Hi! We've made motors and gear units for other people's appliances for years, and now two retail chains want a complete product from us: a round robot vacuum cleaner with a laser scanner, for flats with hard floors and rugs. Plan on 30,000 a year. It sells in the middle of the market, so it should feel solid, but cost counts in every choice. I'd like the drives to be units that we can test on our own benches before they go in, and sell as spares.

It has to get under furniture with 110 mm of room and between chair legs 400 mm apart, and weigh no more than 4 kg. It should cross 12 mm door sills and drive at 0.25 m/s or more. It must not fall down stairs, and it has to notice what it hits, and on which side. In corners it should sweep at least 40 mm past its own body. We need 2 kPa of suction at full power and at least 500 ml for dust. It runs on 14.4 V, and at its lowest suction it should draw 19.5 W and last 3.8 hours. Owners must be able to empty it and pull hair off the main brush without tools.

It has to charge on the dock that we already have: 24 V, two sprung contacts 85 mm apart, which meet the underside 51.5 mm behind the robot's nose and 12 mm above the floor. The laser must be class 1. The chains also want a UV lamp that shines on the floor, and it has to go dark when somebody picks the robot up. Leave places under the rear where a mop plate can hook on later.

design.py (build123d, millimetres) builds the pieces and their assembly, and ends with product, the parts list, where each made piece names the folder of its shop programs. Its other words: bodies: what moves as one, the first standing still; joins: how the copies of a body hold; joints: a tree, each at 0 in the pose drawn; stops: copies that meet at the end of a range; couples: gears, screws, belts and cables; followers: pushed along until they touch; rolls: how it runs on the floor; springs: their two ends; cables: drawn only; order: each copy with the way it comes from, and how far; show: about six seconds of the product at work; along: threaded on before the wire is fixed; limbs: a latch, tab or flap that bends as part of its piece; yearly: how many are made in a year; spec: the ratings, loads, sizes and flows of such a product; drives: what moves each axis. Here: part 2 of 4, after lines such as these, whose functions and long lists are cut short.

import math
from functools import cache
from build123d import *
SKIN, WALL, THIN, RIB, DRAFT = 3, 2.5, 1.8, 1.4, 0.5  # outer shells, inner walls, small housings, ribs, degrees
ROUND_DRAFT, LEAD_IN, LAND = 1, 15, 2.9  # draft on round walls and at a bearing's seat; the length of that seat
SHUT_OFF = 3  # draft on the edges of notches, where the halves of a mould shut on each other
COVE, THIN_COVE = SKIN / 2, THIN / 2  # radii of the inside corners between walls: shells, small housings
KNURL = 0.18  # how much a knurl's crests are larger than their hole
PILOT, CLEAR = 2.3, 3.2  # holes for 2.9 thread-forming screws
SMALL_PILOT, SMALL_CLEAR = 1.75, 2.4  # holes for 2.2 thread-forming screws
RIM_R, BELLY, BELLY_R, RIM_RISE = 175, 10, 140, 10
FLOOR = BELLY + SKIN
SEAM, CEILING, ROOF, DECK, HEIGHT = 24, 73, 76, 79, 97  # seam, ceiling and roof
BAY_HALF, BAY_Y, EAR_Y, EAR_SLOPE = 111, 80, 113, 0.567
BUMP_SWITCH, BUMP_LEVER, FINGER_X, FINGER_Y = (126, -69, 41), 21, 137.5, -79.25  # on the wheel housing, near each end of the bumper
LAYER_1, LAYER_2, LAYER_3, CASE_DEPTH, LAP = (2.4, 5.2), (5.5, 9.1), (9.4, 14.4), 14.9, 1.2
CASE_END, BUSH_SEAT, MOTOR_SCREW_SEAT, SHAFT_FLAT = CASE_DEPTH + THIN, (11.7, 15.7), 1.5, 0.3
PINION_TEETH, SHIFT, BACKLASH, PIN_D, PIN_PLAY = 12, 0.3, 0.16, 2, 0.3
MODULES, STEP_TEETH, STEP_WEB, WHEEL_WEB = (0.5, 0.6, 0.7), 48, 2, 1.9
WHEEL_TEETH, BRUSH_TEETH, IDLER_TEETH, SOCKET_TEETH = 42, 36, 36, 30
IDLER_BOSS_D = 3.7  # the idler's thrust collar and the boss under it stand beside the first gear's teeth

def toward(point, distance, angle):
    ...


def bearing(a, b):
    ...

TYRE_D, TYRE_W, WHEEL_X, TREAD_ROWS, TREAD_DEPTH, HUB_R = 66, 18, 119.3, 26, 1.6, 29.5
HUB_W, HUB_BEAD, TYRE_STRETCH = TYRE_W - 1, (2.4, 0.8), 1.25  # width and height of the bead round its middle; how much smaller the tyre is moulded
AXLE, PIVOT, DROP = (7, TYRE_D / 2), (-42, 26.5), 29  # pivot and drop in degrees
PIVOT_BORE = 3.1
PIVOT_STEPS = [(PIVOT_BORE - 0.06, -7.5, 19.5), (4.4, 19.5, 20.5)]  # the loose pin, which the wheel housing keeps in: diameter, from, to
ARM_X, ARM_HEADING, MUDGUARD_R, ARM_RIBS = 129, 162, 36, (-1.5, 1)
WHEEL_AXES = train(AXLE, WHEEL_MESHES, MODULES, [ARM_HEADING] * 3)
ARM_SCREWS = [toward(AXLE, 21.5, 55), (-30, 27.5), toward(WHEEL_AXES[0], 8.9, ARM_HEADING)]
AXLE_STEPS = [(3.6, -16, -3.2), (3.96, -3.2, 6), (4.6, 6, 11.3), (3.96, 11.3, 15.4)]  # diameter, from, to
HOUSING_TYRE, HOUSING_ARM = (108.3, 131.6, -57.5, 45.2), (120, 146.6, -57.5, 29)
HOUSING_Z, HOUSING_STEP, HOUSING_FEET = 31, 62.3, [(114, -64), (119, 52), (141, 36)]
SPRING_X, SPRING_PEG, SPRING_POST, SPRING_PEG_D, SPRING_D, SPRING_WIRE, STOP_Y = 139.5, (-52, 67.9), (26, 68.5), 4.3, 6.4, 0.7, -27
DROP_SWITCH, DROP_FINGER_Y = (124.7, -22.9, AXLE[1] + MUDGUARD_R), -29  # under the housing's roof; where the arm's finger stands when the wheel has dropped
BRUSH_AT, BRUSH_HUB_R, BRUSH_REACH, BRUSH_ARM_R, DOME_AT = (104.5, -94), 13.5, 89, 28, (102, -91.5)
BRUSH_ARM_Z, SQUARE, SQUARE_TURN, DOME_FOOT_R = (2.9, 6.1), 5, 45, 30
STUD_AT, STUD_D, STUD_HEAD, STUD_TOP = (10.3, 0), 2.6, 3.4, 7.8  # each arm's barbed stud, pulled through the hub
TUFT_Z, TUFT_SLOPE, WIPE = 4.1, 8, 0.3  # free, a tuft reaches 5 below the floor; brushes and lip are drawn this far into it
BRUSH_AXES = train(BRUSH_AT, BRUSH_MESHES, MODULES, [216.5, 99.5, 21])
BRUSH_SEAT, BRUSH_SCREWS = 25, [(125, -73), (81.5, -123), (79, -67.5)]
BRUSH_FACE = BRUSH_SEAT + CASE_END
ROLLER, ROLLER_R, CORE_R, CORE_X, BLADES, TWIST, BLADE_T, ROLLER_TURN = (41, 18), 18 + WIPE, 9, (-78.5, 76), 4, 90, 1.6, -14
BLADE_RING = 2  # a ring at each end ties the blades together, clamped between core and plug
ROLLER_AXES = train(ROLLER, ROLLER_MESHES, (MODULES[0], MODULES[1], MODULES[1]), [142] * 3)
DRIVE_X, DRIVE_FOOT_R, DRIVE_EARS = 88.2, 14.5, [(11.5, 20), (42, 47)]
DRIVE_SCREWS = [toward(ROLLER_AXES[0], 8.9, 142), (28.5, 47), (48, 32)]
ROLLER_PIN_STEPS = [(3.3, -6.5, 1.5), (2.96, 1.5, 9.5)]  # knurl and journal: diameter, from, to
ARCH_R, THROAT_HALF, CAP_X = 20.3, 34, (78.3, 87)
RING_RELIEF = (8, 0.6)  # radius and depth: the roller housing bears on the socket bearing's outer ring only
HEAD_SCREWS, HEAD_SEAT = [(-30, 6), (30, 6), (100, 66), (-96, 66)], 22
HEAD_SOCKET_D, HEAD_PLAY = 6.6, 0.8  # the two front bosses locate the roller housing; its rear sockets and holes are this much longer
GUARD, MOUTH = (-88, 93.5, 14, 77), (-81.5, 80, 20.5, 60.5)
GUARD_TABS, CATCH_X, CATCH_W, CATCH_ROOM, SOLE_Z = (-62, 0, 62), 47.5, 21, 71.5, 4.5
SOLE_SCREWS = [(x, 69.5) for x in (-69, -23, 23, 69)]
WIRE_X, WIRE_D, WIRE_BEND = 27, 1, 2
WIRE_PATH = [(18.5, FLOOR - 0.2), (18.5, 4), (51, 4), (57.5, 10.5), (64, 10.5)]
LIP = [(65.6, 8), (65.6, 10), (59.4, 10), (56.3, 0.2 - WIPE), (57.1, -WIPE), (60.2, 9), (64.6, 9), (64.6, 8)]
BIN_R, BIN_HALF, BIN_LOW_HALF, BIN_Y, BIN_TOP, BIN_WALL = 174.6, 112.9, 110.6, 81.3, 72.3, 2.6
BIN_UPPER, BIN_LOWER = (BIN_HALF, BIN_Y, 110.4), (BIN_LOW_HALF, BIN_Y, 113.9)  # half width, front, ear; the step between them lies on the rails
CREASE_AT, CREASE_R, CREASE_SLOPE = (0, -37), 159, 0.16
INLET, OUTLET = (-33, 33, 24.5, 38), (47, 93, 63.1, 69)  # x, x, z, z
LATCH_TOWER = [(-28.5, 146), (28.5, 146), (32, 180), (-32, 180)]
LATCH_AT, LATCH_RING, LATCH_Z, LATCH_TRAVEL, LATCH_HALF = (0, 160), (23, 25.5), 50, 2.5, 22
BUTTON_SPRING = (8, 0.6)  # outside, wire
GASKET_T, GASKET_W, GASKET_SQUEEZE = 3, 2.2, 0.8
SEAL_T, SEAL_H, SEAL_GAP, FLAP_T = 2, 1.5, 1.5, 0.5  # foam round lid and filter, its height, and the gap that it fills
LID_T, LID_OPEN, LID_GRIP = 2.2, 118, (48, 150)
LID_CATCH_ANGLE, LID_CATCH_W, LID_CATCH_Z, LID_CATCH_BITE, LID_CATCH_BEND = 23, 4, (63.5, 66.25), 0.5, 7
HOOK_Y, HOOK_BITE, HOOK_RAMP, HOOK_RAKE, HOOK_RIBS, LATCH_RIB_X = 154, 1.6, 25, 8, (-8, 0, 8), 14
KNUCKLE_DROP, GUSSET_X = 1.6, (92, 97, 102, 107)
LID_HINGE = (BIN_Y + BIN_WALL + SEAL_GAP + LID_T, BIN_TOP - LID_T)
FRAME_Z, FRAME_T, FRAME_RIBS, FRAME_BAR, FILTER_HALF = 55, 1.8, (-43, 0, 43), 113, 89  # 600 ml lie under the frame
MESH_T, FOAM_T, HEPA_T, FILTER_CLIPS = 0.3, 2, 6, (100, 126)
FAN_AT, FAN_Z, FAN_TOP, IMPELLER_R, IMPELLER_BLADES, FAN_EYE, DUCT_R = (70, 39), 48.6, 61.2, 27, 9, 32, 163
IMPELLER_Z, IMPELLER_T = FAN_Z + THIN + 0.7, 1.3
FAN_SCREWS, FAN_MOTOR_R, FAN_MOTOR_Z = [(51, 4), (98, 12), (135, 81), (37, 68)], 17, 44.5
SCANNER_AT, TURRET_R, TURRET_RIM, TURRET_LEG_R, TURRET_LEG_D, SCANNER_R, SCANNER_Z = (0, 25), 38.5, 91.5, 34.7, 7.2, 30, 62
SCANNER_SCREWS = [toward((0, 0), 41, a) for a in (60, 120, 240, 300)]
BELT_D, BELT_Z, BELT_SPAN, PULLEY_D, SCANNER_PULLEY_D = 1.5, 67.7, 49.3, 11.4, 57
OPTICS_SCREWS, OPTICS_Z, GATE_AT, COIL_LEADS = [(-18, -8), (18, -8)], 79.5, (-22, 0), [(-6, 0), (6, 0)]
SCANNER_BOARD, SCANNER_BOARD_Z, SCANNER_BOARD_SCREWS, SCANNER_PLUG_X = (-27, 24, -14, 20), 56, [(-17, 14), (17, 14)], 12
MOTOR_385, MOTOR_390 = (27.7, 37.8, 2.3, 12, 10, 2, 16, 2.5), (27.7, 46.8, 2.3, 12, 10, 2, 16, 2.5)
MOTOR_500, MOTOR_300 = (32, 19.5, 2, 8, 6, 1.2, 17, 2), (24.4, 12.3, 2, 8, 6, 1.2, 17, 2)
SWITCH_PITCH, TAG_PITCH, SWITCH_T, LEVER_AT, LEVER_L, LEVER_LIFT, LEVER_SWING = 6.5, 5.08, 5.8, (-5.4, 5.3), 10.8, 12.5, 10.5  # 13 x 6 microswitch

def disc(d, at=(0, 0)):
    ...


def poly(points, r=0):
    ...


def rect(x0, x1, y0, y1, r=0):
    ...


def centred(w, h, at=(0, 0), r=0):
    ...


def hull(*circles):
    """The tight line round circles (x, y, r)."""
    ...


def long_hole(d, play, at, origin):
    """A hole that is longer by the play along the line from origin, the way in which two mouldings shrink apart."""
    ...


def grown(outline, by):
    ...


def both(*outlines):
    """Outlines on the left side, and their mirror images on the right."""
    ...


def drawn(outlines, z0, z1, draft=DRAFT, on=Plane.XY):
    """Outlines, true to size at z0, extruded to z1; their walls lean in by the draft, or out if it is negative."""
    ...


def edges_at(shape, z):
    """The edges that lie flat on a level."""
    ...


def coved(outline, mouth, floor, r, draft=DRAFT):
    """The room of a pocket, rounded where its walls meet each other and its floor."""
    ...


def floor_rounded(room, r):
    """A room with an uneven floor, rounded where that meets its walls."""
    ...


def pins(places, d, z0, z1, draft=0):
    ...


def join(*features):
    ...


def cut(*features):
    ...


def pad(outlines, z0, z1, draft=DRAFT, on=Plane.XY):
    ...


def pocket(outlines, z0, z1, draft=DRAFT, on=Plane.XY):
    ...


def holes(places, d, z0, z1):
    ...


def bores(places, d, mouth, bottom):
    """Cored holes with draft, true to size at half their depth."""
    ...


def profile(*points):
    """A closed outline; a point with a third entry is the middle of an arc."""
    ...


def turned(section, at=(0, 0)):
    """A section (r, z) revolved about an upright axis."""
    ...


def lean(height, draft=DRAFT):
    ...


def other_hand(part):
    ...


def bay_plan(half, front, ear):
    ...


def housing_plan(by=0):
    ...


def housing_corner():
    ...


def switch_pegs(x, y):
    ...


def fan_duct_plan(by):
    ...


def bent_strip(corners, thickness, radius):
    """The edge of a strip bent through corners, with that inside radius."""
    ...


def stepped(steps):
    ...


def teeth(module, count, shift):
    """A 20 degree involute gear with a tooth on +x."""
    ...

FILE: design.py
def phases(axes, meshes, output=0):
    """How far each gear of a train, motor first, is turned so that its teeth mesh."""
    turns = [output]
    for a, b, (small, large) in zip(axes[::-1], axes[-2::-1], meshes[::-1]):
        line = bearing(a, b)
        turns.insert(0, line + 180 - (180 - (line - turns[0]) * large) / small)
    return turns


def ratio(meshes):
    return math.prod(driven / driver for driver, driven in meshes)


def shaft_bore(shaft):
    """A tight, D-shaped bore for a motor's shaft."""
    return grown(disc(shaft) & rect(-3, shaft / 2 - SHAFT_FLAT, -3, 3), -0.03)


def pinion(shaft):
    with BuildPart() as gear:
        pad(teeth(MODULES[0], PINION_TEETH, SHIFT), LAYER_1[0] - 0.2, LAYER_1[1] + 0.1, 0)
        pocket(shaft_bore(shaft), 0, CASE_DEPTH, 0)
    return gear.part


@cache
def make_pinion():
    return pinion(MOTOR_385[2])


@cache
def make_brush_pinion():
    return pinion(MOTOR_500[2])


def step_gear(stage, layer, top):
    rim = MODULES[stage] * (STEP_TEETH - 9)
    with BuildPart() as gear:
        pad(teeth(MODULES[stage], STEP_TEETH, -SHIFT), *layer, 0)
        pocket(disc(rim) - disc(6), layer[0], layer[1] - STEP_WEB, 0)
        pad(teeth(MODULES[stage + 1], PINION_TEETH, SHIFT), layer[1], top, 0)
        pad(disc(5), layer[0], layer[0] - 0.3, 0)
        holes([(0, 0)], PIN_D + 0.1, 0, CASE_DEPTH)
    return gear.part


@cache
def make_first_gear():
    return step_gear(0, LAYER_1, LAYER_2[1] + 0.2)


@cache
def make_second_gear():
    return step_gear(1, LAYER_2, LAYER_3[1] + 0.3)


@cache
def make_wheel_gear():
    with BuildPart() as gear:
        pad(teeth(MODULES[2], WHEEL_TEETH, -SHIFT), *LAYER_3, 0)
        pocket(disc(22.5), LAYER_3[1], LAYER_3[0] + WHEEL_WEB, 0)
        pad(disc(7.8), BUSH_SEAT[0] - 0.2, LAYER_2[0])
        holes([(0, 0)], AXLE_STEPS[2][0] - KNURL, 0, CASE_DEPTH)
    return gear.part


@cache
def make_brush_gear():
    shoulder = BRUSH_FACE - 10
    with BuildPart() as gear:
        pad(teeth(MODULES[2], BRUSH_TEETH, -SHIFT), *LAYER_3, 0)
        pocket(disc(18.5), LAYER_3[0], LAYER_3[1] - 2.2, 0)
        pad(disc(10), LAYER_3[1], CASE_DEPTH - 0.1, 0)
        pad(disc(7.4), CASE_DEPTH - 0.1, shoulder)
        pad(centred(SQUARE, SQUARE, r=0.4), shoulder, BRUSH_FACE - 6, 0)
        pocket(disc(3.8), LAYER_3[0], shoulder - 4)
        holes([(0, 0)], SMALL_PILOT, shoulder - 4, BRUSH_FACE)
    return gear.part


def make_idler_gear():
    with BuildPart() as gear:
        pad(teeth(MODULES[1], IDLER_TEETH, -SHIFT), *LAYER_2, 0)
        pocket(disc(15.5), LAYER_2[1], LAYER_2[0] + STEP_WEB, 0)
        pad(disc(5), LAYER_2[0], LAYER_2[1] + 0.2)
        pad(disc(IDLER_BOSS_D), LAYER_2[0], LAYER_2[0] - 0.3, 0)
        holes([(0, 0)], PIN_D + 0.1, 0, CASE_DEPTH)
    return gear.part


def make_socket_gear():
    with BuildPart() as gear:
        pad(teeth(MODULES[1], SOCKET_TEETH, SHIFT), *LAYER_2, 0)
        pad(disc(12), LAYER_2[0], 5, 0)
        pad(disc(10.08), 5, 0, 0)  # seat of a 6800 bearing
        pad(disc(6), LAYER_2[1], BUSH_SEAT[0] - 0.2, 0)
        pad(disc(3.9), LAYER_2[1], BUSH_SEAT[1] - 0.3, 0)
        pocket(centred(SQUARE + 0.5, SQUARE + 0.5), 0, 7.2)
        holes([(0, 0)], 1.6, 7, BUSH_SEAT[1])
    return gear.part


def motor_screws(motor, axes):
    """A motor's two screws stand across the line to its first gear."""
    line = bearing(*axes[:2])
    return [toward(axes[0], motor[6] / 2, line + s * 90) for s in (-1, 1)], line + 90


def case_features(plan, axes, motor, screws, capped, draft=ROUND_DRAFT, boss=5.6):
    """Motor plate, wall, lapped rim, pin seats and screw bosses of a gear case. Caps shut in the pins that nothing else covers."""
    pad(plan(0), 0, CASE_DEPTH - LAP, draft)
    pad(plan(-1), CASE_DEPTH - LAP, CASE_DEPTH, 0)
    cut(coved(plan(-THIN - 0.1), CASE_DEPTH, THIN, THIN_COVE, ROUND_DRAFT))
    pad(disc(boss, axes[2]), THIN, LAYER_2[0] - 0.4)
    if screws:
        pad([disc(5.3, at) for at in screws], THIN, CASE_DEPTH)
        bores(screws, SMALL_PILOT, CASE_DEPTH, THIN + 0.5)
    holes(axes[1:3], PIN_D - 0.02, 0, LAYER_2[0])
    holes(axes[:1], motor[4] + 0.1, 0, THIN)
    holes(motor_screws(motor, axes)[0], motor[7] + 0.25, 0, THIN)
    room = drawn(plan(-THIN - 0.1), CASE_DEPTH, 0, ROUND_DRAFT)
    cut(*(seat & room for seat in pins(motor_screws(motor, axes)[0], 2 * motor[7] + 0.3, MOTOR_SCREW_SEAT, THIN + THIN_COVE).solids()))
    pad([disc(5, axes[k]) - disc(motor[0] + 1.5, axes[0]) for k in capped], 0, -1, 0)


def cover_features(plan, seats, screws):
    """Plate, lip, pin seats and countersinks of a gear cover; a seat is a place and the depth of its boss.

    The first seat is round. The second, whose pin stands in a long boss of the case, is a slot that points at the first.
    """
    (first, _), (second, _) = seats
    outlines = [disc(PIN_D + 0.02, first), long_hole(PIN_D + 0.02, PIN_PLAY, second, first)]
    pad(plan(0), CASE_DEPTH - LAP + 0.1, CASE_END, 0)
    pocket(plan(-0.9), CASE_DEPTH - LAP, CASE_DEPTH, 0)
    for (at, depth), outline in zip(seats, outlines):
        if depth < CASE_DEPTH:
            pad(disc(5, at), CASE_DEPTH, depth)
            pocket(outline, CASE_DEPTH - 1, depth, -ROUND_DRAFT)
        pad(disc(5, at), CASE_END, CASE_END + 0.4, 0)
        pocket(outline, CASE_DEPTH - 1, CASE_END - 0.6, 0)
    if screws:
        cut(*(turned(poly([(0, CASE_DEPTH), (SMALL_CLEAR / 2, CASE_DEPTH), (SMALL_CLEAR / 2, CASE_END - 0.9), (2.1, CASE_END), (0, CASE_END)]), at) for at in screws))


def bush_seat(at):
    pad(disc(11.3, at), CASE_DEPTH, BUSH_SEAT[0], ROUND_DRAFT)
    holes([at], 7.95, *BUSH_SEAT)  # for a sintered bush 4 x 8 x 4, shut in by its gear


def case_plan(circles):
    return lambda by: hull(*((*at, r + by) for at, r in circles))


arm_plan = case_plan([*zip(WHEEL_AXES, (12.6, 14.8, 17.2, 17.6)), (PIVOT, 5), (ARM_SCREWS[0], 3.7)])
brush_plan = case_plan(list(zip(BRUSH_AXES, (12.8, 14.8, 17.2, 15.4))))


def drive_plan(by):
    upper = case_plan([*zip(ROLLER_AXES, (12.6, 14.8, 13.6, 8)), *((at, 3.7) for at in DRIVE_SCREWS[1:])])
    return (upper(by) + disc(2 * (DRIVE_FOOT_R + by), ROLLER)).face()


# ---------------------------------------------------------------- wheel modules

@cache
def make_left_gear_arm():
    fan = poly([AXLE, *(toward(AXLE, 60, a) for a in (0, 60, 120, 188))])
    finger = poly([swung(at, DROP) for at in ((DROP_FINGER_Y, 55), (DROP_FINGER_Y, 66.5), (DROP_FINGER_Y - 3, 66.5), (DROP_FINGER_Y - 7, 55))])
    with BuildPart() as arm:
        case_features(arm_plan, WHEEL_AXES, MOTOR_385, ARM_SCREWS, (1, 2))
        pad((disc(2 * MUDGUARD_R, AXLE) & fan) - arm_plan(-1), 0, THIN, ROUND_DRAFT)
        pad((disc(2 * MUDGUARD_R, AXLE) - disc(2 * MUDGUARD_R - 4, AXLE)) & fan, 0, WHEEL_X - TYRE_W / 2 - ARM_X, ROUND_DRAFT)  # mudguard
        for z, r, round_off in ((0, MUDGUARD_R - 2, THIN_COVE), (THIN, MUDGUARD_R, THIN - 0.2)):
            fillet([edge for edge in edges_at(arm.part, z) if all(abs(math.dist(tuple(edge @ t)[:2], AXLE) - r) < 0.1 for t in (0, 0.5, 1))], round_off)
        pad(finger - arm_plan(-0.5), 0, THIN, 0), pad(finger - disc(MOTOR_385[0] + 2, WHEEL_AXES[0]), 0, -2.5, 0)  # works the drop switch
        pad([(centred(1.2, 20, (y, 15)) & arm_plan(0.8)) - arm_plan(-0.8) for y in ARM_RIBS], 0, CASE_DEPTH - LAP)  # ribs across the underside
        pad(disc(7, PIVOT), THIN, CASE_DEPTH)
        pad(disc(11.4, AXLE), 0, LAYER_2[0] - 0.2), pad(disc(11.4, AXLE), 0, -2.5)
        holes([AXLE], 7.95, -2.5, 1.5)  # for a sintered bush 4 x 8 x 4
        bores([AXLE], 5, LAYER_2[0], 1.5)
        holes([PIVOT], PIVOT_BORE, 0, 3)
        pocket(disc(PIVOT_BORE, PIVOT), 3, CASE_DEPTH, -ROUND_DRAFT)
    return arm.part


def make_right_gear_arm():
    return other_hand(make_left_gear_arm())


def swung(point, angle):
    """A point (y, z) of the gear arm, turned about the pivot."""
    return toward(PIVOT, math.dist(point, PIVOT), bearing(PIVOT, point) + angle)


@cache
def make_left_arm_cover():
    stop = [swung((STOP_Y, z), DROP) for z in (55, 70)]  # upright when the wheel has dropped
    with BuildPart() as cover:
        cover_features(arm_plan, [(WHEEL_AXES[1], LAYER_2[1] + 0.4), (WHEEL_AXES[2], CASE_DEPTH)], ARM_SCREWS)
        pad(poly([*stop, (SPRING_PEG[0] - 2.8, SPRING_PEG[1] + 2.8), (SPRING_PEG[0] - 1.5, 53)]) - arm_plan(-0.5), CASE_DEPTH - 0.6, CASE_END, 0)  # spring lever
        pad(disc(SPRING_PEG_D, SPRING_PEG), CASE_DEPTH, SPRING_X - ARM_X - 2.5)
        bush_seat(AXLE)
        holes([PIVOT], PIVOT_BORE, CASE_DEPTH, CASE_END)
    return cover.part


def make_right_arm_cover():
    return other_hand(make_left_arm_cover())


@cache
def make_wheel_axle():
    with BuildPart() as axle:
        add(turned(poly(stepped(AXLE_STEPS))))
        chamfer(axle.edges().group_by(Axis.Z)[0] + axle.edges().group_by(Axis.Z)[-1], 0.3)
    return axle.part


@cache
def make_pivot_pin():
    with BuildPart() as pin:
        add(turned(poly(stepped(PIVOT_STEPS))))
        chamfer(pin.edges().group_by(Axis.Z)[0], 0.3)
    return pin.part


def hub_keys(by):
    return [Rot(0, 0, a) * centred(1.6 + by, 3 + 2 * by, (HUB_R - 0.1, 0)) for a in range(0, 360, 60)]


@cache
def make_wheel_hub():
    width, drum = HUB_W, disc(2 * HUB_R) + hub_keys(0)
    with BuildPart() as hub:
        pad(drum, width / 2, 0, ROUND_DRAFT), pad(drum, width / 2, width, ROUND_DRAFT)
        pad(disc(2 * (HUB_R + HUB_BEAD[1])), (width - HUB_BEAD[0]) / 2, (width + HUB_BEAD[0]) / 2, 0)  # the tyre's groove sits on it
        cut(coved(disc(2 * HUB_R - 4.6), width, 2.2, 1.1, ROUND_DRAFT))
        pad(disc(7.6) + [Rot(0, 0, a) * centred(2 * HUB_R - 2, 1.4) for a in (0, 60, 120)], 2, 11)
        pad(disc(7.4), 11, 15, ROUND_DRAFT)
        pocket(disc(48) - disc(46), 0, 0.4, 0)
        holes([(0, 0)], AXLE_STEPS[0][0] - KNURL, ARM_X + AXLE_STEPS[0][1] - WHEEL_X + width / 2, 9)  # pressed home on the axle's end
        pocket(disc(AXLE_STEPS[0][0] + 0.02), 9, width, -ROUND_DRAFT)
    return hub.part


@cache
def make_tyre():
    r, half, pitch = TYRE_D / 2, TYRE_W / 2, 360 / TREAD_ROWS
    chevron = poly([(0.6, 0), (3.4, 3.7), (-1.4, 3.7), (-4.2, 0), (-1.4, -3.7), (3.4, -3.7)])
    shoulders = [poly([(-3.8, s * 4.3), (1, s * 4.3), (4.2, s * 10), (-0.6, s * 10)]) for s in (-1, 1)]
    on = Plane((0, 0, 0), x_dir=(0, 1, 0), z_dir=(1, 0, 0))
    crown = turned(poly([(HUB_R, -half), (r - 0.8, -half), (r, -4), (r, 4), (r - 0.8, half), (HUB_R, half)]))
    blocks = [Rot(0, 0, turn) * drawn(outline, r - 2.6, r + 1, 0, on) & crown for outline, turn in [(chevron, 0), *((s, pitch / 2) for s in shoulders)]]
    with BuildPart() as tyre:
        pad(disc(TYRE_D - 2 * TREAD_DEPTH), -half, half, 0)
        add([Rot(0, 0, k * pitch) * block for k in range(TREAD_ROWS) for block in blocks])
        pocket(disc(2 * HUB_R - TYRE_STRETCH) + hub_keys(0.05), -half, half, 0)
        holes([(0, 0)], 2 * (HUB_R + HUB_BEAD[1]) - TYRE_STRETCH, -HUB_BEAD[0] / 2 - 0.05, HUB_BEAD[0] / 2 + 0.05)
    return tyre.part


def housing_windows():
    """A wheel housing's window for the motor and the drop switch's leads, and its open corner."""
    return [drawn(rect(104, 111.5, HOUSING_TYRE[2], -10), HOUSING_Z, AXLE[1] + MUDGUARD_R - 1, SHUT_OFF), drawn(housing_corner(), HOUSING_Z, CEILING, -SHUT_OFF)]


@cache
def make_left_wheel_housing():
    roof, (sx, sy, sz), head = AXLE[1] + MUDGUARD_R, BUMP_SWITCH, ARM_X + PIVOT_STEPS[1][2]
    with BuildPart() as housing:
        pad(housing_plan(THIN + 0.1), HOUSING_Z, HOUSING_STEP + THIN)
        pad(grown(rect(*HOUSING_TYRE), THIN + 0.1), HOUSING_Z, roof + THIN)
        fillet([edge for edge in edges_at(housing.part, HOUSING_STEP + THIN) if abs((edge @ 0.5).X - HOUSING_TYRE[1] - THIN) < 0.3 and edge.length > 20], THIN_COVE)
        pad([hull((*at, 4), (at[0], at[1] + (6 if at[1] < 0 else -6), 4.01)) for at in HOUSING_FEET], HOUSING_Z, HOUSING_Z + 2, 0)
        pad(rect(sx - 6.4, sx + 6.4, sy - 3, HOUSING_TYRE[2] - 0.5), sz - 2.4, sz, 0)  # shelf of the bump switch
        pad(rect(HOUSING_ARM[1] + 1, head + 1.6, PIVOT[0] - 2, PIVOT[0] + 3), HOUSING_Z, HOUSING_Z + 2, 0)
        pad(rect(head + 0.2, head + 1.6, PIVOT[0] - 2, PIVOT[0] + 3), HOUSING_Z, PIVOT[1] - 1.5)  # keeps the pivot pin in
        cut(coved(rect(*HOUSING_ARM), HOUSING_Z, HOUSING_STEP, THIN_COVE), coved(rect(*HOUSING_TYRE), HOUSING_Z, roof, THIN_COVE))
        pocket(centred(13.1, 8, (DROP_SWITCH[0], DROP_SWITCH[1] - 1.7)), roof - THIN_COVE, roof, 0)  # seat of the drop switch
        cut(*housing_windows())
        pocket(rect(134.8, HOUSING_ARM[1] - 0.3, -50, STOP_Y), HOUSING_STEP - 1, roof, 0)  # for the spring lever
        pad(switch_pegs(sx, sy), sz, sz + SWITCH_T + 1, 0), pad(switch_pegs(*DROP_SWITCH[:2]), roof, roof - SWITCH_T - 1, 0)
        pad(disc(SPRING_PEG_D + 0.1, (SPRING_X, SPRING_POST[0])), HOUSING_STEP + 1, CEILING - 0.4)
        holes(HOUSING_FEET, CLEAR, HOUSING_Z, HOUSING_Z + 2)
    return housing.part


def make_right_wheel_housing():
    return other_hand(make_left_wheel_housing())


SPRING_ENDS = [toward(a, SPRING_PEG_D / 2 + 0.05, bearing(a, b)) for a, b in ((SPRING_PEG, SPRING_POST), (SPRING_POST, SPRING_PEG))]
SPRING_LENGTH = math.dist(*SPRING_ENDS)


def coil(outer, wire, length):
    with BuildPart() as spring:
        pad(disc(outer) - disc(outer - 2 * wire), 0, length, 0)
    return spring.part


@cache
def make_wheel_spring():
    return coil(SPRING_D, SPRING_WIRE, SPRING_LENGTH)


# ---------------------------------------------------------------- side brushes

def brush_ears():
    """The three feet of a side brush drive."""
    return [hull((*at, 3.8), (*min(BRUSH_AXES, key=lambda a: math.dist(a, at)), 5)) for at in BRUSH_SCREWS]


@cache
def make_right_brush_case():
    with BuildPart() as case:
        case_features(brush_plan, BRUSH_AXES, MOTOR_500, [], (2,), -ROUND_DRAFT)
        pad([ear - brush_plan(-0.5) for ear in brush_ears()], CASE_DEPTH - LAP - 1.6, CASE_DEPTH - LAP, 0)
        holes(BRUSH_SCREWS, CLEAR, 0, CASE_DEPTH)
    return case.part


def make_left_brush_case():
    return other_hand(make_right_brush_case())


@cache
def make_right_brush_cover():
    with BuildPart() as cover:
        cover_features(brush_plan, [(BRUSH_AXES[1], LAYER_2[1] + 0.4), (BRUSH_AXES[2], CASE_DEPTH)], [])
        pad([ear - brush_plan(-0.5) for ear in brush_ears()], CASE_DEPTH - LAP, CASE_END, 0)
        pad(disc(10.9, BRUSH_AT), CASE_END, BRUSH_FACE - 11)  # the output's bearing
        pocket(disc(7.6, BRUSH_AT), CASE_DEPTH, BRUSH_FACE)
        holes(BRUSH_SCREWS, CLEAR, 0, CASE_END)
    return cover.part


def make_left_brush_cover():
    return other_hand(make_right_brush_cover())


@cache
def make_felt_washer():
    with BuildPart() as felt:
        pad(disc(17) - disc(7.4), 0, 1, 0)
    return felt.part


def brush_notch():
    return poly([(8.3, 0), (13, -4.6), (16, -4.6), (16, 4.6), (13, 4.6)])


@cache
def make_brush_hub():
    r = BRUSH_HUB_R
    dome = profile((0, 2.4), (8, 2.4), (11.9, 4, "arc"), (r, 7.4), (r + lean(2.5), 9.9), (0, 9.9))
    notches = [Rot(0, 0, a) * brush_notch() for a in (0, 120, 240)]
    with BuildPart() as hub:
        add(turned(dome))
        pocket(disc(2 * r - 4) - disc(10) - [grown(n, 1.3) for n in notches], 9.9, 5.4)
        pocket(disc(2 * r - 2.6) - disc(10), 9.9, STUD_TOP, ROUND_DRAFT)
        pocket(notches, BRUSH_ARM_Z[1], 0, -DRAFT)
        pocket([Rot(0, 0, a) * disc(STUD_D + 0.05, STUD_AT) for a in (0, 120, 240)], BRUSH_ARM_Z[1], STUD_TOP, 0)
        pocket(Rot(0, 0, SQUARE_TURN) * centred(SQUARE + 0.15, SQUARE + 0.15), 6, 10, 0)
        pocket(Rot(0, 0, SQUARE_TURN) * centred(6, 6, r=0.5), 4.8, 0, -ROUND_DRAFT)
        holes([(0, 0)], SMALL_CLEAR, 0, 10)
    return hub.part


TUFT_ROOT, TUFT_T = 6, 1.5
TUFT_MOUTH = Location((BRUSH_ARM_R, 0, TUFT_Z), (0, TUFT_SLOPE, 0))


def tuft_root(d):
    return TUFT_MOUTH * drawn(disc(d), -TUFT_ROOT, 1, 0, Plane.YZ)


@cache
def make_brush_arm():
    with BuildPart() as arm:
        pad(poly([(8.5, 0), (11.7, -3.1), (BRUSH_ARM_R, -2.9), (BRUSH_ARM_R, 2.9), (11.7, 3.1)]), *BRUSH_ARM_Z, 0)
        add(turned(poly([(0, BRUSH_ARM_Z[0] + 1), (STUD_D / 2 - 0.1, BRUSH_ARM_Z[0] + 1), (STUD_D / 2 - 0.1, BRUSH_ARM_Z[1] - 0.1), (STUD_D / 2, BRUSH_ARM_Z[1] + 0.2), (STUD_D / 2, STUD_TOP), (STUD_HEAD / 2, STUD_TOP),
                         (STUD_HEAD / 2, STUD_TOP + 0.4), (STUD_D / 2 - 0.4, STUD_TOP + 1.6), (0, STUD_TOP + 1.6)]), STUD_AT))
        cut(tuft_root(1.7))
    return arm.part


@cache
def make_tuft():
    length, strands, low = BRUSH_REACH - BRUSH_ARM_R, 5, TUFT_T / 2 - WIPE
    fan = poly([(0, -1.9), (length / 2, -2.3), (length, -4), (length, 4), (length / 2, 2.3), (0, 1.9)])
    gaps = [poly([(length * (0.45 + 0.1 * (k % 2)), (k - 1.5) * 0.9), (length + 1, (k - 1.5) * 1.65 - 0.2), (length + 1, (k - 1.5) * 1.65 + 0.2)]) for k in range(strands - 1)]
    knee = BRUSH_ARM_R + (TUFT_Z - low) / math.tan(math.radians(TUFT_SLOPE))
    side = bent_strip([toward((BRUSH_ARM_R, TUFT_Z), -1, -TUFT_SLOPE), (knee, low), (BRUSH_REACH + 1, low)], TUFT_T, 200)
    with BuildPart() as tuft:
        add(tuft_root(1.8))
        add(drawn(side, -5, 5, 0, Plane.XZ) & drawn(Pos(BRUSH_ARM_R + 0.1, 0) * (fan - gaps), -1, BELLY, 0))
    return tuft.part


# ---------------------------------------------------------------- roller, its drive and guard

def arch(r, x0, x1):
    """A vault over the roller, open downward."""
    y, z = ROLLER
    section = hull((y, z, r), (y - r + 0.7, 5, 1), (y + r - 0.7, 5, 1))
    return drawn(section, x0 - 1, x1 + 1, 0, Plane.YZ) & drawn(rect(x0, x1, 0, 80), FLOOR, 50)


def throat(by):
    return drawn(rect(-THROAT_HALF - by, THROAT_HALF + by, ROLLER[0], 76.6 if by else 80), FLOOR, ROLLER[1] + ARCH_R + by - 0.1)

@cache
def make_roller_housing():
    y, z = ROLLER
    front, rear = HEAD_SCREWS[:2], HEAD_SCREWS[2:]
    with BuildPart() as housing:
        add([arch(ARCH_R + 2, -DRIVE_X + 0.2, 82.5), arch(12.3, 80, 95.6), throat(2)])
        flange = rect(-DRIVE_X + 0.2, 97, 8, 65.5, 1) + [hull((*at, 5), (at[0] * 0.86, 14 if at[1] < y else 59, 5.01)) for at in HEAD_SCREWS]
        pad(flange - rect(-120, -DRIVE_X + 0.2, 0, 58) - [centred(11, 12, (x, 12)) for x in GUARD_TABS], FLOOR, FLOOR + 2, 0)
        pad([disc(10, at) for at in HEAD_SCREWS], FLOOR, HEAD_SEAT + 2)
        for ey, ez in DRIVE_EARS:
            pad(rect(-DRIVE_X - 1, -DRIVE_X + 9, ey - 2.2, ey + 2.2), FLOOR, ez + 2.5)
            pocket(rect(-100, -DRIVE_X, ey - 3, ey + 3), FLOOR, ez + 3, 0)
            pocket(disc(SMALL_PILOT, (ey, ez)), -DRIVE_X, -DRIVE_X + 8.3, 0, Plane.YZ)
        cut(arch(ARCH_R, -DRIVE_X + 2.4, 80.5), arch(10.3, 79, 93.6), arch(5.5, -95, -80), arch(RING_RELIEF[0], -95, -DRIVE_X + RING_RELIEF[1]), throat(0))
        for d, low, high, draft in ((HEAD_SOCKET_D, FLOOR, HEAD_SEAT, DRAFT), (CLEAR, HEAD_SEAT, HEAD_SEAT + 2, 0)):
            pocket([disc(d, at) for at in front] + [long_hole(d, HEAD_PLAY, at, (0, front[0][1])) for at in rear], low, high, draft)
    return housing.part


def make_drive_case():
    with BuildPart() as case:
        case_features(drive_plan, ROLLER_AXES, MOTOR_390, DRIVE_SCREWS, (1,), boss=IDLER_BOSS_D)
        pad([hull((*at, 3.2), (*ROLLER_AXES[2], 9)) - drive_plan(-0.5) for at in DRIVE_EARS], 0, THIN, 0)
        pad(disc(22.4, ROLLER), THIN, 5, ROUND_DRAFT)
        holes([ROLLER], 19.02, 0, 5)  # for a 6800 bearing
        pocket(disc(19.14, ROLLER), 5 - LAND, 0, -ROUND_DRAFT)
        holes(DRIVE_EARS, SMALL_CLEAR, 0, THIN)
    return other_hand(case.part)


def make_drive_cover():
    with BuildPart() as cover:
        cover_features(drive_plan, [(at, LAYER_2[1] + 0.4) for at in ROLLER_AXES[1:3]], DRIVE_SCREWS)
        bush_seat(ROLLER)
    return other_hand(cover.part)


CORE_L, BORE_AF, BORE_CORNER = CORE_X[1] - CORE_X[0], 11, 2


def twisted(section, z0=0, z1=CORE_L):
    """A section carried along the roller's helix, which is upright at half length."""
    start = Pos(0, 0, z0) * Rot(0, 0, TWIST * (0.5 - z0 / CORE_L)) * section
    return Solid.extrude_linear_with_rotation(start, (0, 0, z0), (0, 0, z1 - z0), -TWIST * (z1 - z0) / CORE_L)


def hexagon(flats):
    return poly([toward((0, 0), flats / math.sqrt(3), a) for a in range(0, 360, 60)], BORE_CORNER)


SEAT = [(CORE_R - 0.3, -14), (CORE_R - 1.2, 0), (CORE_R - 0.3, 14)]  # radius and angle of a blade's vee


LAND_SHAPE = [(CORE_R, 32), (CORE_R - 0.7, 45), (CORE_R, 58)]  # and of the ridges between two blades
FLANK = [(CORE_R + 1, BLADE_T / 2), (ROLLER_R, 0.45)]
CORE_ENDS, BLADE_TURN, RING_R, SLIT_R = (BLADE_RING, CORE_L - BLADE_RING), 45, (6.6, 8.4), 13
SLITS = [(s * WIRE_X - CORE_X[0] - 1.1, s * WIRE_X - CORE_X[0] + 1.1) for s in (-1, 1)]  # for the guard's wires


def core_bores(play=0):
    return [drawn(hexagon(BORE_AF - play), end, CORE_L / 2 + s * 1.2) for end, s in zip(CORE_ENDS, (-1, 1))]


@cache
def make_roller_core():
    with BuildPart() as core:
        add(twisted(poly([toward((0, 0), r, a + k * 360 / BLADES) for k in range(BLADES) for r, a in SEAT + LAND_SHAPE]), *CORE_ENDS))
        cut(*core_bores())
    return core.part


@cache
def make_roller_blade():
    """All four blades and their two end rings, moulded over the core."""
    section = poly([*(toward((0, 0), r + 0.03, a) for r, a in SEAT), *FLANK, *((x, -y) for x, y in FLANK[::-1])])
    with BuildPart() as blades:
        add([twisted(Rot(0, 0, BLADE_TURN + k * 360 / BLADES) * section) for k in range(BLADES)])
        for ends in ((0, CORE_ENDS[0]), (CORE_ENDS[1], CORE_L)):
            pad(disc(2 * RING_R[1]) - disc(2 * RING_R[0]), *ends, 0)
        for slit in SLITS:
            pocket(disc(50) - disc(2 * SLIT_R), *slit, 0)
    return blades.part


def plug_features():
    pad(disc(2 * CORE_R + 1.6), 0, 1.5, 0)
    pad(hexagon(BORE_AF - 0.08), 0, -8 - BLADE_RING)


def make_drive_plug():
    end = DRIVE_X + CORE_X[0]
    with BuildPart() as plug:
        plug_features()
        pad(disc(7.6), 1.5, end - 0.3)
        pad(centred(SQUARE + 0.2, SQUARE + 0.2, r=0.5), end - 0.3, end + 5.3)
        pocket(disc(7), -8 - BLADE_RING, -0.5), pocket(disc(4.6), -0.5, end - 2.5), pocket(disc(2.2), end - 2.5, end + 4, 0)
    return plug.part


def make_idle_plug():
    with BuildPart() as plug:
        plug_features()
        pad(disc(6), 1.5, 2.1, 0)
        pocket(disc(8.4) - disc(6.2), -8 - BLADE_RING, -1)
        holes([(0, 0)], ROLLER_PIN_STEPS[0][0] - KNURL, ROLLER_PIN_STEPS[0][1], 2.1)
    return plug.part


def make_roller_pin():
    with BuildPart() as pin:
        add(turned(poly(stepped(ROLLER_PIN_STEPS))))
        chamfer(pin.edges().group_by(Axis.Z)[0] + pin.edges().group_by(Axis.Z)[-1], 0.3)
    return pin.part


def make_roller_cap():
    length = CAP_X[1] - CAP_X[0]
    outline = (disc(20.2) & rect(-20, 20, 0, 20)) + rect(-10.1, 10.1, FLOOR - ROLLER[1] - 0.1, 0)
    with BuildPart() as cap:
        pad(outline, 0, length)
        cut(coved(grown(outline, -1.6) - disc(9), length, 1.6, 0.8))
        holes([(0, 0)], 5.95, 0, 6)  # for a sintered bush 3 x 6 x 6
        holes([(0, 0)], 4, 6, length - 1)
    return cap.part


def catch_sides():
    """The two catches' width, with draft both ways from the guard's top."""
    plan = both(rect(CATCH_X - CATCH_W / 2, CATCH_X + CATCH_W / 2, 60, 85))
    return drawn(plan, FLOOR - 0.2, 30, SHUT_OFF) + drawn(plan, FLOOR - 0.2, 0, ROUND_DRAFT)


def make_guard():
    x0, x1, y0, y1 = GUARD
    top, ramp = FLOOR - 0.2, THROAT_HALF - 0.6
    catch = poly([(67.3, BELLY), (68.8, BELLY), (69.2, 22), (74.2, 22), (75, 7), (76.4, 7), (76.6, 14.6), (78.2, 14.6), (78.2, 15.2), (76.2, 18), (75.6, 23.4), (67.8, 23.4)])
    with BuildPart() as guard:
        pad(grown(rect(*GUARD, 2), -0.4), BELLY, top, 0)
        add(drawn(poly([(MOUTH[3], BELLY), (76, BELLY), (75.8, SEAM - 0.5), (MOUTH[3], top)]), -40, 40, 0, Plane.YZ) & drawn(rect(-ramp, ramp, 50, 80), BELLY, SEAM))  # ramp to the bin
        cut(drawn(poly([(65.4, BELLY), (74.4, BELLY), (74.2, 20.2), (65.5, 13.8)]), -40, 40, 0, Plane.YZ) & drawn(rect(1.6 - ramp, ramp - 1.6, 50, 80) - [centred(4, 40, at) for at in SOLE_SCREWS], BELLY, SEAM))
        pad([disc(4.8, at) for at in SOLE_SCREWS if abs(at[0]) > ramp], BELLY, 16.4)
        pocket(rect(*MOUTH), BELLY, top, 0)
        pocket(both(rect(CATCH_X - CATCH_W / 2 - 2, CATCH_X + CATCH_W / 2 + 2, 68.8, 80)), BELLY, top, 0)
        join(drawn(catch, x0, x1, 0, Plane.YZ) & catch_sides())
        pocket([centred(9, 1.6, (x, y0 + 0.4)) for x in GUARD_TABS], BELLY, top - 1.2, 0)  # notches under the tabs
        for x in GUARD_TABS:
            pad(poly([(y0 + 0.4, top), (17, top), (17, FLOOR + 1.7), (y0 - 1, FLOOR + 1.7), (y0 - 1.6, FLOOR + 0.9), (y0 - 1.6, FLOOR + 0.1), (y0 + 0.4, FLOOR + 0.1)]), x - 4.5, x + 4.5, 0, Plane.YZ)
        pad(rect(CAP_X[1] + 0.3, CAP_X[1] + 2, ROLLER[0] - 6, ROLLER[0] + 6), top, top + 3, 0)  # keeps the roller's cap
        pocket(both(rect(WIRE_X - 0.55, WIRE_X + 0.55, MOUTH[3], 64.3)), BELLY, BELLY + WIRE_D + 0.05, 0)
        holes([(s * WIRE_X, WIRE_PATH[0][0]) for s in (-1, 1)], WIRE_D + 0.05, BELLY, top)
        bores(SOLE_SCREWS, SMALL_PILOT, BELLY, 15.2)
    return guard.part


def make_guard_sole():
    x0, x1, y1 = GUARD[0] + 0.4, 88.5, GUARD[3] - 0.4
    side = profile((30.5, BELLY), (34.5, 6.2, "arc"), (ROLLER[0], SOLE_Z), (67, SOLE_Z), (y1, 9), (y1, BELLY))
    hollow = poly([(36.5, BELLY), (37, 7), (ROLLER[0], 6.2), (66.6, 6.2), (72.5, 9), (72.5, BELLY)])
    with BuildPart() as sole:
        add(drawn(side, -100, 100, 0, Plane.YZ) & drawn(rect(x0, x1, 20, 80), BELLY, 0))
        pocket(rect(MOUTH[0], MOUTH[1], 20, MOUTH[3]), BELLY, 0, -DRAFT)
        catch_room = rect(CATCH_X - CATCH_W / 2 - 2, CATCH_X + CATCH_W / 2 + 2, CATCH_ROOM, 80)
        inside = rect(x0 + 1.5, x1 - 1.5, 20, 80) - rect(MOUTH[0] - 1.5, MOUTH[1] + 1.5, 10, 64.5) - [disc(7, at) for at in SOLE_SCREWS] - both(grown(catch_room, 1.3))
        cut(drawn(hollow, -100, 100, 0, Plane.YZ) & drawn(inside, BELLY, 0))
        pocket(rect(MOUTH[0], MOUTH[1], 50, LIP[0][0] + 0.2), LIP[5][1] + 0.15, BELLY, 0)  # clamps the lip
        pocket(both(catch_room), BELLY, 0, -ROUND_DRAFT)  # room to pull the catches
        holes(SOLE_SCREWS, SMALL_CLEAR, 0, BELLY)
        pocket([disc(4.7, at) for at in SOLE_SCREWS], 8, 0, -ROUND_DRAFT)
    return sole.part


LIP_LENGTH = MOUTH[1] - MOUTH[0] - 0.6


def make_floor_lip():
    with BuildPart() as lip:
        pad(poly(LIP), 0, LIP_LENGTH, 0, Plane.YZ)
    return lip.part


@cache
def make_guard_wire():
    with BuildPart() as wire:
        with BuildLine(Plane.YZ) as path:
            FilletPolyline(*WIRE_PATH, radius=WIRE_BEND)
        with BuildSketch(Plane((0, *WIRE_PATH[0]))):
            Circle(WIRE_D / 2)
        sweep(path=path.wire())
    return wire.part


# ---------------------------------------------------------------- bin

def bin_plan(bay=BIN_UPPER, by=0):
    return grown(disc(2 * BIN_R) & bay_plan(*bay), by)


def over_bin_floor(lift):
    z = BELLY + lift
    dish = turned(poly([(0, z), (CREASE_R, z), (CREASE_R + 80, z + 80 * CREASE_SLOPE), (CREASE_R + 80, 90), (0, 90)]), CREASE_AT)
    bevel = poly([(BIN_Y + 3 + lift / 2, z), (BIN_Y - 2 + lift / 2, z + 5), (BIN_Y - 2, 90), (190, 90), (190, z - 5), (BIN_Y + 8 + lift / 2, z - 5)][1:])
    return dish & drawn(bevel, -140, 140, 0, Plane.YZ)


def tower_plan(by=0):
    return grown(poly(LATCH_TOWER, 4), by)


def bin_opening(by):
    """The bin's mouth, less a gap all round."""
    return (bin_plan(by=-BIN_WALL - by) - tower_plan(by)).face()


def seat_y(port):
    """The floor of a gasket's seat in the bin's front wall."""
    return BAY_Y + lean((port[2] + port[3]) / 2 - SEAM) + GASKET_T - GASKET_SQUEEZE


def bin_ports():  # inlet and outlet, each with its gasket's seat
    return [drawn(rect(*port, 2), -BIN_Y - 3.5, 0, 0, Plane.XZ) + drawn(grown(rect(*port), GASKET_W + 0.2), -seat_y(port), 0, 0, Plane.XZ) for port in (INLET, OUTLET)]


CATCH_PLANE = Plane.YZ.rotated((0, 0, -LID_CATCH_ANGLE))  # radius and height, through the lid's catch


def catch_recess(front=150):  # in line with the outlet
    x = toward((0, 0), BIN_R - BIN_WALL, LID_CATCH_ANGLE)[1]
    return drawn(centred(LID_CATCH_W + 3, LID_CATCH_Z[1] - LID_CATCH_Z[0], (x, sum(LID_CATCH_Z) / 2)), -BIN_R, -front, 0, Plane.XZ) & pins([(0, 0)], 2 * (BIN_R - BIN_WALL + LID_CATCH_BITE + 0.3), FRAME_Z, BIN_TOP)


def finger_notch():
    return drawn(rect(-16.5, 16.5, 168, 180), LATCH_Z - LATCH_TRAVEL, BIN_TOP + 1, -SHUT_OFF)


@cache
def make_bin():
    ring, (ring_low, ring_top), tower = disc(14, LATCH_AT), LATCH_RING, drawn(tower_plan(), BIN_TOP, 5, -DRAFT)
    outside = drawn(bin_plan(), BIN_TOP, SEAM) + (drawn(bin_plan(BIN_LOWER), BIN_TOP, 5) & over_bin_floor(0))
    ledges = both(rect(106, 111, 95, 96.5), rect(40, 41.5, 82, 87), Rot(0, 0, -27) * rect(-0.75, 0.75, 168, 173))
    with BuildPart() as dust_bin:
        add(outside)
        upper, lower = drawn(bin_plan(by=-BIN_WALL), BIN_TOP, SEAM + BIN_WALL), drawn(bin_plan(BIN_LOWER, -BIN_WALL), BIN_TOP, 5) & over_bin_floor(BIN_WALL)
        cut(upper - tower, floor_rounded(lower - tower, BIN_WALL / 2))
        inner = (drawn(bin_plan(BIN_LOWER, -1), BIN_TOP, 5) & over_bin_floor(1)) + drawn(bin_plan(by=-1), BIN_TOP, SEAM + 1)
        add([rib & inner for rib in drawn(ledges, FRAME_Z, 5, -DRAFT).solids()])  # ribs carry the filter frame
        shaft = tower_plan(-THIN - 0.3) & disc(2 * (BIN_R - BIN_WALL) - 0.9)
        pocket(shaft, ring_low, BIN_TOP, -DRAFT), pocket(shaft, ring_low, 5, -DRAFT)
        pad((ring + centred(1.5, 40, LATCH_AT) + centred(70, 1.5, LATCH_AT)) & grown(shaft, 0.6), ring_low, ring_top, 0)  # seat of the button's spring
        pad(both(rect(LATCH_HALF, LATCH_HALF + 2.3, 147, 157)), ring_low, BIN_TOP)  # guides
        pad(both(rect(LATCH_RIB_X - 1.3, LATCH_RIB_X + 1.3, 147, 148.4)), ring_low, BIN_TOP, 0)  # bear the hook's load
        pad([rib & (disc(2 * BIN_R - 3) - disc(2 * (BIN_R - BIN_WALL) - 1.3)) for rib in both(rect(LATCH_HALF - 2.6, LATCH_HALF + 0.4, 160, 180))], ring_low, BIN_TOP, 0)  # guide the button from behind
        holes([LATCH_AT], 4.9, ring_low, ring_top)
        cut(finger_notch(), *bin_ports(), catch_recess())
        pocket(disc(PIN_D + 0.03, LID_HINGE), -120, 120, 0, Plane.YZ)
        cut(turned(poly([(0, BELLY + 0.6), (1.2, BELLY + 0.6), (3.2, BELLY), (3.2, 5), (0, 5)]), (0, 116)))  # dimple of the gate
    return dust_bin.part


FILTER_TOP = FRAME_Z + FRAME_T + MESH_T + FOAM_T + HEPA_T
LID_HALF, FRAME_GAP, CATCH_R = BIN_HALF - BIN_WALL - 0.3, SEAL_GAP + 0.2, BIN_R - BIN_WALL - SEAL_GAP - 0.6


def lid_catch_block():
    """The wedge that the lid's catch lies in: it widens toward the root."""
    return Rot(0, 0, -LID_CATCH_ANGLE) * drawn(rect(-LID_CATCH_W / 2, LID_CATCH_W / 2, CATCH_R - 1, BIN_R), LID_CATCH_Z[0], BIN_TOP, -SHUT_OFF)


def make_bin_lid():
    y, z = LID_HINGE
    knuckle = hull((y, z, LID_T - 0.01), (y, z - KNUCKLE_DROP, LID_T - 0.01))
    gusset = poly([(y + 1.2, z + 0.5), (y + 1.2, z - 3), (y + 8, z - 3), (y + 30, z), (y + 30, z + 0.5)])
    wall, (low, high) = BIN_R - BIN_WALL - 0.06, LID_CATCH_Z
    catch = poly([(CATCH_R - 0.5, z + 0.5), (CATCH_R - 0.5, low + 0.2), (wall - 0.3, low + 0.2), (wall + LID_CATCH_BITE, low + 1.3), (wall + LID_CATCH_BITE, low + 1.5),
                  (wall - 0.05, high - 0.05), (CATCH_R + 0.5, high - 0.05), (CATCH_R + 0.5, z + 0.5)])
    with BuildPart() as lid:
        pad(bin_opening(SEAL_GAP), BIN_TOP - LID_T, BIN_TOP, 0)
        pad(both(centred(27, 17, LID_GRIP, 4)), BIN_TOP - LID_T, BIN_TOP - 6.4, ROUND_DRAFT)
        pocket(both(centred(23.4, 13.4, LID_GRIP, 2) - centred(2, 20, LID_GRIP)), BIN_TOP, BIN_TOP - 4.8, ROUND_DRAFT)  # finger wells either side of a grip
        pad([centred(1.5, 30, (x, 118)) for x in (-60, -20, 20, 60)], BIN_TOP - LID_T, FILTER_TOP + 1.5)  # stiffen it, clear of the pleats
        join(drawn(catch, -LID_CATCH_W, LID_CATCH_W, 0, CATCH_PLANE) & lid_catch_block())
        for s in (-1, 1):
            pad(knuckle, s * (LID_HALF - 24), s * LID_HALF, 0, Plane.YZ)
            for x in GUSSET_X:
                pad(gusset, s * x, s * (x + RIB), 0, Plane.YZ)
            pocket(disc(PIN_D + 0.15, LID_HINGE), s * LID_HALF, s * (LID_HALF - 10), 0, Plane.YZ)
    return lid.part


def foam_seal(outline):
    with BuildPart() as seal:
        pad(outline, 0, SEAL_H, 0)
    return seal.part


def seal_ring(gap):
    return Face(bin_opening(gap - SEAL_GAP).outer_wire().offset_2d(SEAL_T - SEAL_GAP, Kind.ARC)) - bin_opening(gap)


def make_lid_seal():
    return foam_seal(seal_ring(SEAL_GAP) & rect(-130, 130, LID_HINGE[0] + LID_T, 180))


def make_hinge_seal():
    front = LID_HINGE[0] - LID_T
    return foam_seal(rect(-LID_HALF, LID_HALF, front - SEAL_T, front))


def make_filter_seal():
    return foam_seal(seal_ring(FRAME_GAP))


FLAP_HALF, FLAP_LOW, FLAP_ROOT, FLAP_TOP, FLAP_OPEN = INLET[1] + 2.5, -9, 9, 14, 70  # from the inlet's middle; degrees
INLET_Z = (INLET[2] + INLET[3]) / 2
FLAP_PLACE = Plane((0, BIN_Y + lean(BIN_TOP - INLET_Z) + BIN_WALL + FLAP_T, INLET_Z), x_dir=(1, 0, 0), z_dir=(0, -1, -lean(1))).location


def make_inlet_flap():  # keeps the dust in; the air bends it open
    with BuildPart() as flap:
        pad(rect(-FLAP_HALF, FLAP_HALF, FLAP_LOW, FLAP_TOP, 2), 0, FLAP_T, 0)
    return flap.part


def filter_plan(by=0):
    return grown((disc(322) & rect(-FILTER_HALF, FILTER_HALF, 88.5, 180)) - rect(-34.5, 34.5, 141, 180), by)


def clip_windows():
    """The tapered rooms under the filter's clips."""
    return drawn(both(*(rect(FILTER_HALF - 2.5, FILTER_HALF + 1, y - 4.6, y + 4.6) for y in FILTER_CLIPS)), FRAME_Z, FILTER_TOP + 0.3, SHUT_OFF).solids()


def make_filter_frame():
    windows = filter_plan(-2) - [centred(4, 200, (x, 120)) for x in FRAME_RIBS] - centred(200, 4, (0, FRAME_BAR))
    rim, top = filter_plan(1.7) - filter_plan(), FILTER_TOP
    clip = poly([(FILTER_HALF - 0.7, top + 0.05), (FILTER_HALF, top + 0.05), (FILTER_HALF, top - 0.1), (FILTER_HALF + 1.7, top - 0.1), (FILTER_HALF + 1.7, top + 1.6), (FILTER_HALF + 0.3, top + 1.6), (FILTER_HALF - 0.7, top + 0.5)])
    with BuildPart() as frame:
        pad(bin_opening(FRAME_GAP) - windows, FRAME_Z, FRAME_Z + FRAME_T, 0)
        pad(rim, FRAME_Z + FRAME_T, top)  # the HEPA filter's soft edge band seals in this rim
        cut(*(window & drawn(filter_plan(0.1), top, FRAME_Z, -DRAFT) for window in clip_windows()))
        pad([(filter_plan(1.55) - filter_plan(0.15)) & tab for tab in both(rect(66, 86, 130, 160), rect(12, 22, 135, 150))], top, LID_HINGE[1], ROUND_DRAFT)  # two pull tabs and two posts, which carry the lid
        for y in FILTER_CLIPS:
            pad(both(clip), -y - 4, -y + 4, 0, Plane.XZ)  # keep the filters in
    return frame.part


def filter_layer(thickness):
    with BuildPart() as layer:
        pad(filter_plan(), 0, thickness, 0)
    return layer.part


def make_mesh():
    return filter_layer(MESH_T)


def make_foam_filter():
    return filter_layer(FOAM_T)


def make_hepa_filter():
    with BuildPart() as hepa:
        pad(filter_plan(), 0, HEPA_T, 0)
        pocket([centred(2, 100, (x, 130)) & filter_plan(-3) for x in range(-82, 83, 4)], HEPA_T, 1.5, 0)  # pleats
    return hepa.part


def make_bin_button():
    outline = rect(-LATCH_HALF, LATCH_HALF, 149, 180, 3) & disc(2 * (BIN_R - BIN_WALL) - 1.6)
    top = CEILING + HOOK_BITE
    hook = poly([(149.3, CEILING - 2), (HOOK_Y, CEILING - 2), (HOOK_Y, CEILING), (HOOK_Y - lean(HOOK_BITE, HOOK_RAKE), top), (149.3 + lean(HOOK_BITE + 0.2, 90 - HOOK_RAMP), top), (149.3, CEILING - 0.2)])
    with BuildPart() as button:
        pad(outline, LATCH_Z, CEILING - 1.5)
        pocket(rect(THIN - LATCH_HALF, LATCH_HALF - THIN, 151.4, 185, 1), CEILING - 1.5, LATCH_Z + 2)
        pad(rect(-16, 16, 165, 180) & disc(2 * BIN_R - 0.6), LATCH_Z, LATCH_Z + 2, 0)  # finger ledge
        for x in HOOK_RIBS:  # three hooks, each on its rib
            pad(rect(x - 1, x + 1, 150, HOOK_Y), CEILING - 2, LATCH_Z + 1, -DRAFT)
            pad(hook, x - 1, x + 1, 0, Plane.YZ)
        pad(both(rect(LATCH_RIB_X - 0.6, LATCH_RIB_X + 0.6, 148.5, 150)), LATCH_Z, CEILING - 1.5, 0)
        pad(disc(4.6, LATCH_AT), LATCH_Z, LATCH_RING[0])
        bores([LATCH_AT], 2, LATCH_Z + 2, LATCH_RING[0] + 15.5)
        bores([LATCH_AT], SMALL_PILOT, LATCH_RING[0], LATCH_RING[0] + 14)
    return button.part


def make_button_spring():
    return coil(*BUTTON_SPRING, LATCH_Z - LATCH_RING[1])


def gasket_plan(port):
    return centred(port[1] - port[0], port[3] - port[2], r=2)


def gasket(port):
    with BuildPart() as seal:
        pad(grown(gasket_plan(port), GASKET_W) - gasket_plan(port), 0, GASKET_T, 0)
    return seal.part


def make_inlet_gasket():
    return gasket(INLET)


def make_outlet_gasket():
    return gasket(OUTLET)


# ---------------------------------------------------------------- fan

def volute(by=0):
    """The scroll round the impeller and its duct, which ends short of the grille so that every slot carries air."""
    x, y = FAN_AT
    scroll = (disc(66 + 2 * by, (x, y + 2)) & rect(0, x, -20, 100)) + (disc(58.8 + 2 * by, (x, y - 1.6)) & rect(x, 200, -20, 100))
    duct = poly([(x, y + 20 - by), (112, y + 20 - by), (135, y + 13 - by), (180, y + 13 - by), (180, y + 35 + by), (x, y + 35 + by)])
    return (scroll + duct) & disc(2 * (DUCT_R if by else RIM_R))


def fan_ears():
    return [hull((*at, 3.8), (*(FAN_AT if at[0] < 120 else (at[0], at[1] - 10)), 5)) for at in FAN_SCREWS]


FAN_MOTOR_SCREWS = [toward(FAN_AT, FAN_MOTOR_R, a) for a in (30, 150, 270)]


def make_fan_housing():
    with BuildPart() as housing:
        join(drawn(volute(THIN), FAN_TOP, FAN_Z, ROUND_DRAFT) & drawn(disc(2 * DUCT_R - 0.1), FAN_TOP, FAN_Z, SHUT_OFF))
        pad([ear - volute(1) for ear in fan_ears()], FAN_TOP, FAN_TOP - 2, 0)
        pocket(volute(), FAN_TOP, FAN_Z + THIN, ROUND_DRAFT)
        pad([disc(5, at) for at in FAN_MOTOR_SCREWS], FAN_Z, FAN_MOTOR_Z)
        holes([FAN_AT], 21.5, FAN_Z, FAN_TOP)
        holes(FAN_MOTOR_SCREWS, SMALL_PILOT, FAN_MOTOR_Z, FAN_Z + 0.9)
        holes(FAN_SCREWS, CLEAR, FAN_Z, FAN_TOP)
    return housing.part


def make_fan_cover():
    with BuildPart() as cover:
        pad(volute(THIN) + fan_ears() + (fan_duct_plan(1.6) & rect(0, 120, 0, 76.4)), FAN_TOP, FAN_TOP + THIN, 0)
        holes([FAN_AT], FAN_EYE, FAN_TOP, FAN_TOP + THIN)
        holes(FAN_SCREWS, CLEAR, FAN_TOP, FAN_TOP + THIN)
    return cover.part


def make_impeller():
    z = IMPELLER_Z
    inner, middle, outer = (FAN_EYE / 2 - 2, 0), (20.5, 22), (IMPELLER_R - 0.1, 38)  # radius and angle; the blades curve backward
    blade = profile(toward((0, 0), *inner), (*toward((0, 0), *middle), "arc"), toward((0, 0), *outer),
                    toward((0, 0), outer[0], outer[1] + 3.4), (*toward((0, 0), middle[0], middle[1] + 5), "arc"), toward((0, 0), inner[0], 7))
    with BuildPart() as impeller:
        pad(disc(2 * IMPELLER_R + 4), z, z + IMPELLER_T, 0)
        add(turned(profile((0, z), (11.5, z), (11.4, 55.8), (10.9, 56.9, "arc"), (9.8, 57.3), (0, 57.3))))
        pad([Rot(0, 0, k * 360 / IMPELLER_BLADES) * blade for k in range(IMPELLER_BLADES)], z + 1, FAN_TOP - 0.6)
        fillet([edge for edge in edges_at(impeller.part, z + IMPELLER_T) if math.hypot(*tuple(edge @ 0.5)[:2]) < IMPELLER_R + 1], IMPELLER_T / 2)
        add(drawn(disc(2 * IMPELLER_R), z, FAN_TOP, 0), mode=Mode.INTERSECT)
        cut(coved(disc(20.04), z, 56, IMPELLER_T / 2, 0))  # bonded on the motor's bell
    return impeller.part


# ---------------------------------------------------------------- laser scanner

SCANNER_MOTOR = (0, -BELT_SPAN)
SCANNER_MOTOR_SCREWS = [(s * MOTOR_300[6] / 2, -BELT_SPAN) for s in (-1, 1)]
BEARING_Z = (68.5, 72.5)  # a 6704 bearing


def make_scanner_base():
    top = SCANNER_Z + 2
    with BuildPart() as base:
        pad(hull((0, 0, SCANNER_R + 1), (*SCANNER_MOTOR, 13)) + [hull((*at, 4), (0, 0, 8)) for at in SCANNER_SCREWS], SCANNER_Z, top, 0)
        pad(disc(22.6), top, BEARING_Z[0], ROUND_DRAFT)
        pad(disc(19.6), BEARING_Z[0] + LAND, BEARING_Z[1], LEAD_IN)
        pad(disc(19.98), BEARING_Z[0], BEARING_Z[0] + LAND, 0)
        pocket(disc(16), SCANNER_Z, BEARING_Z[1] - 1.6, ROUND_DRAFT)
        holes([(0, 0)], 5, SCANNER_Z, BEARING_Z[1])
        holes([SCANNER_MOTOR], MOTOR_300[4] + 0.1, SCANNER_Z, top)
        holes(SCANNER_MOTOR_SCREWS, 2.25, SCANNER_Z, top)
        holes(SCANNER_SCREWS, CLEAR, SCANNER_Z, top)
        pocket(centred(5, 3, GATE_AT), SCANNER_Z, top, 0)  # for the light gate's foot
        holes(COIL_LEADS, 1.6, BEARING_Z[1] - 2, BEARING_Z[1])
        pad([disc(5, at) for at in SCANNER_BOARD_SCREWS], SCANNER_Z, SCANNER_BOARD_Z)
        bores(SCANNER_BOARD_SCREWS, SMALL_PILOT, SCANNER_BOARD_Z, SCANNER_Z + 0.6)
    return base.part


def belt_groove(diameter):
    r = diameter / 2
    return turned(profile((r + 3, BELT_Z - 1.3), (r + 0.05, BELT_Z - 0.8), (r - BELT_D / 2, BELT_Z, "arc"), (r + 0.05, BELT_Z + 0.8), (r + 3, BELT_Z + 1.3)))
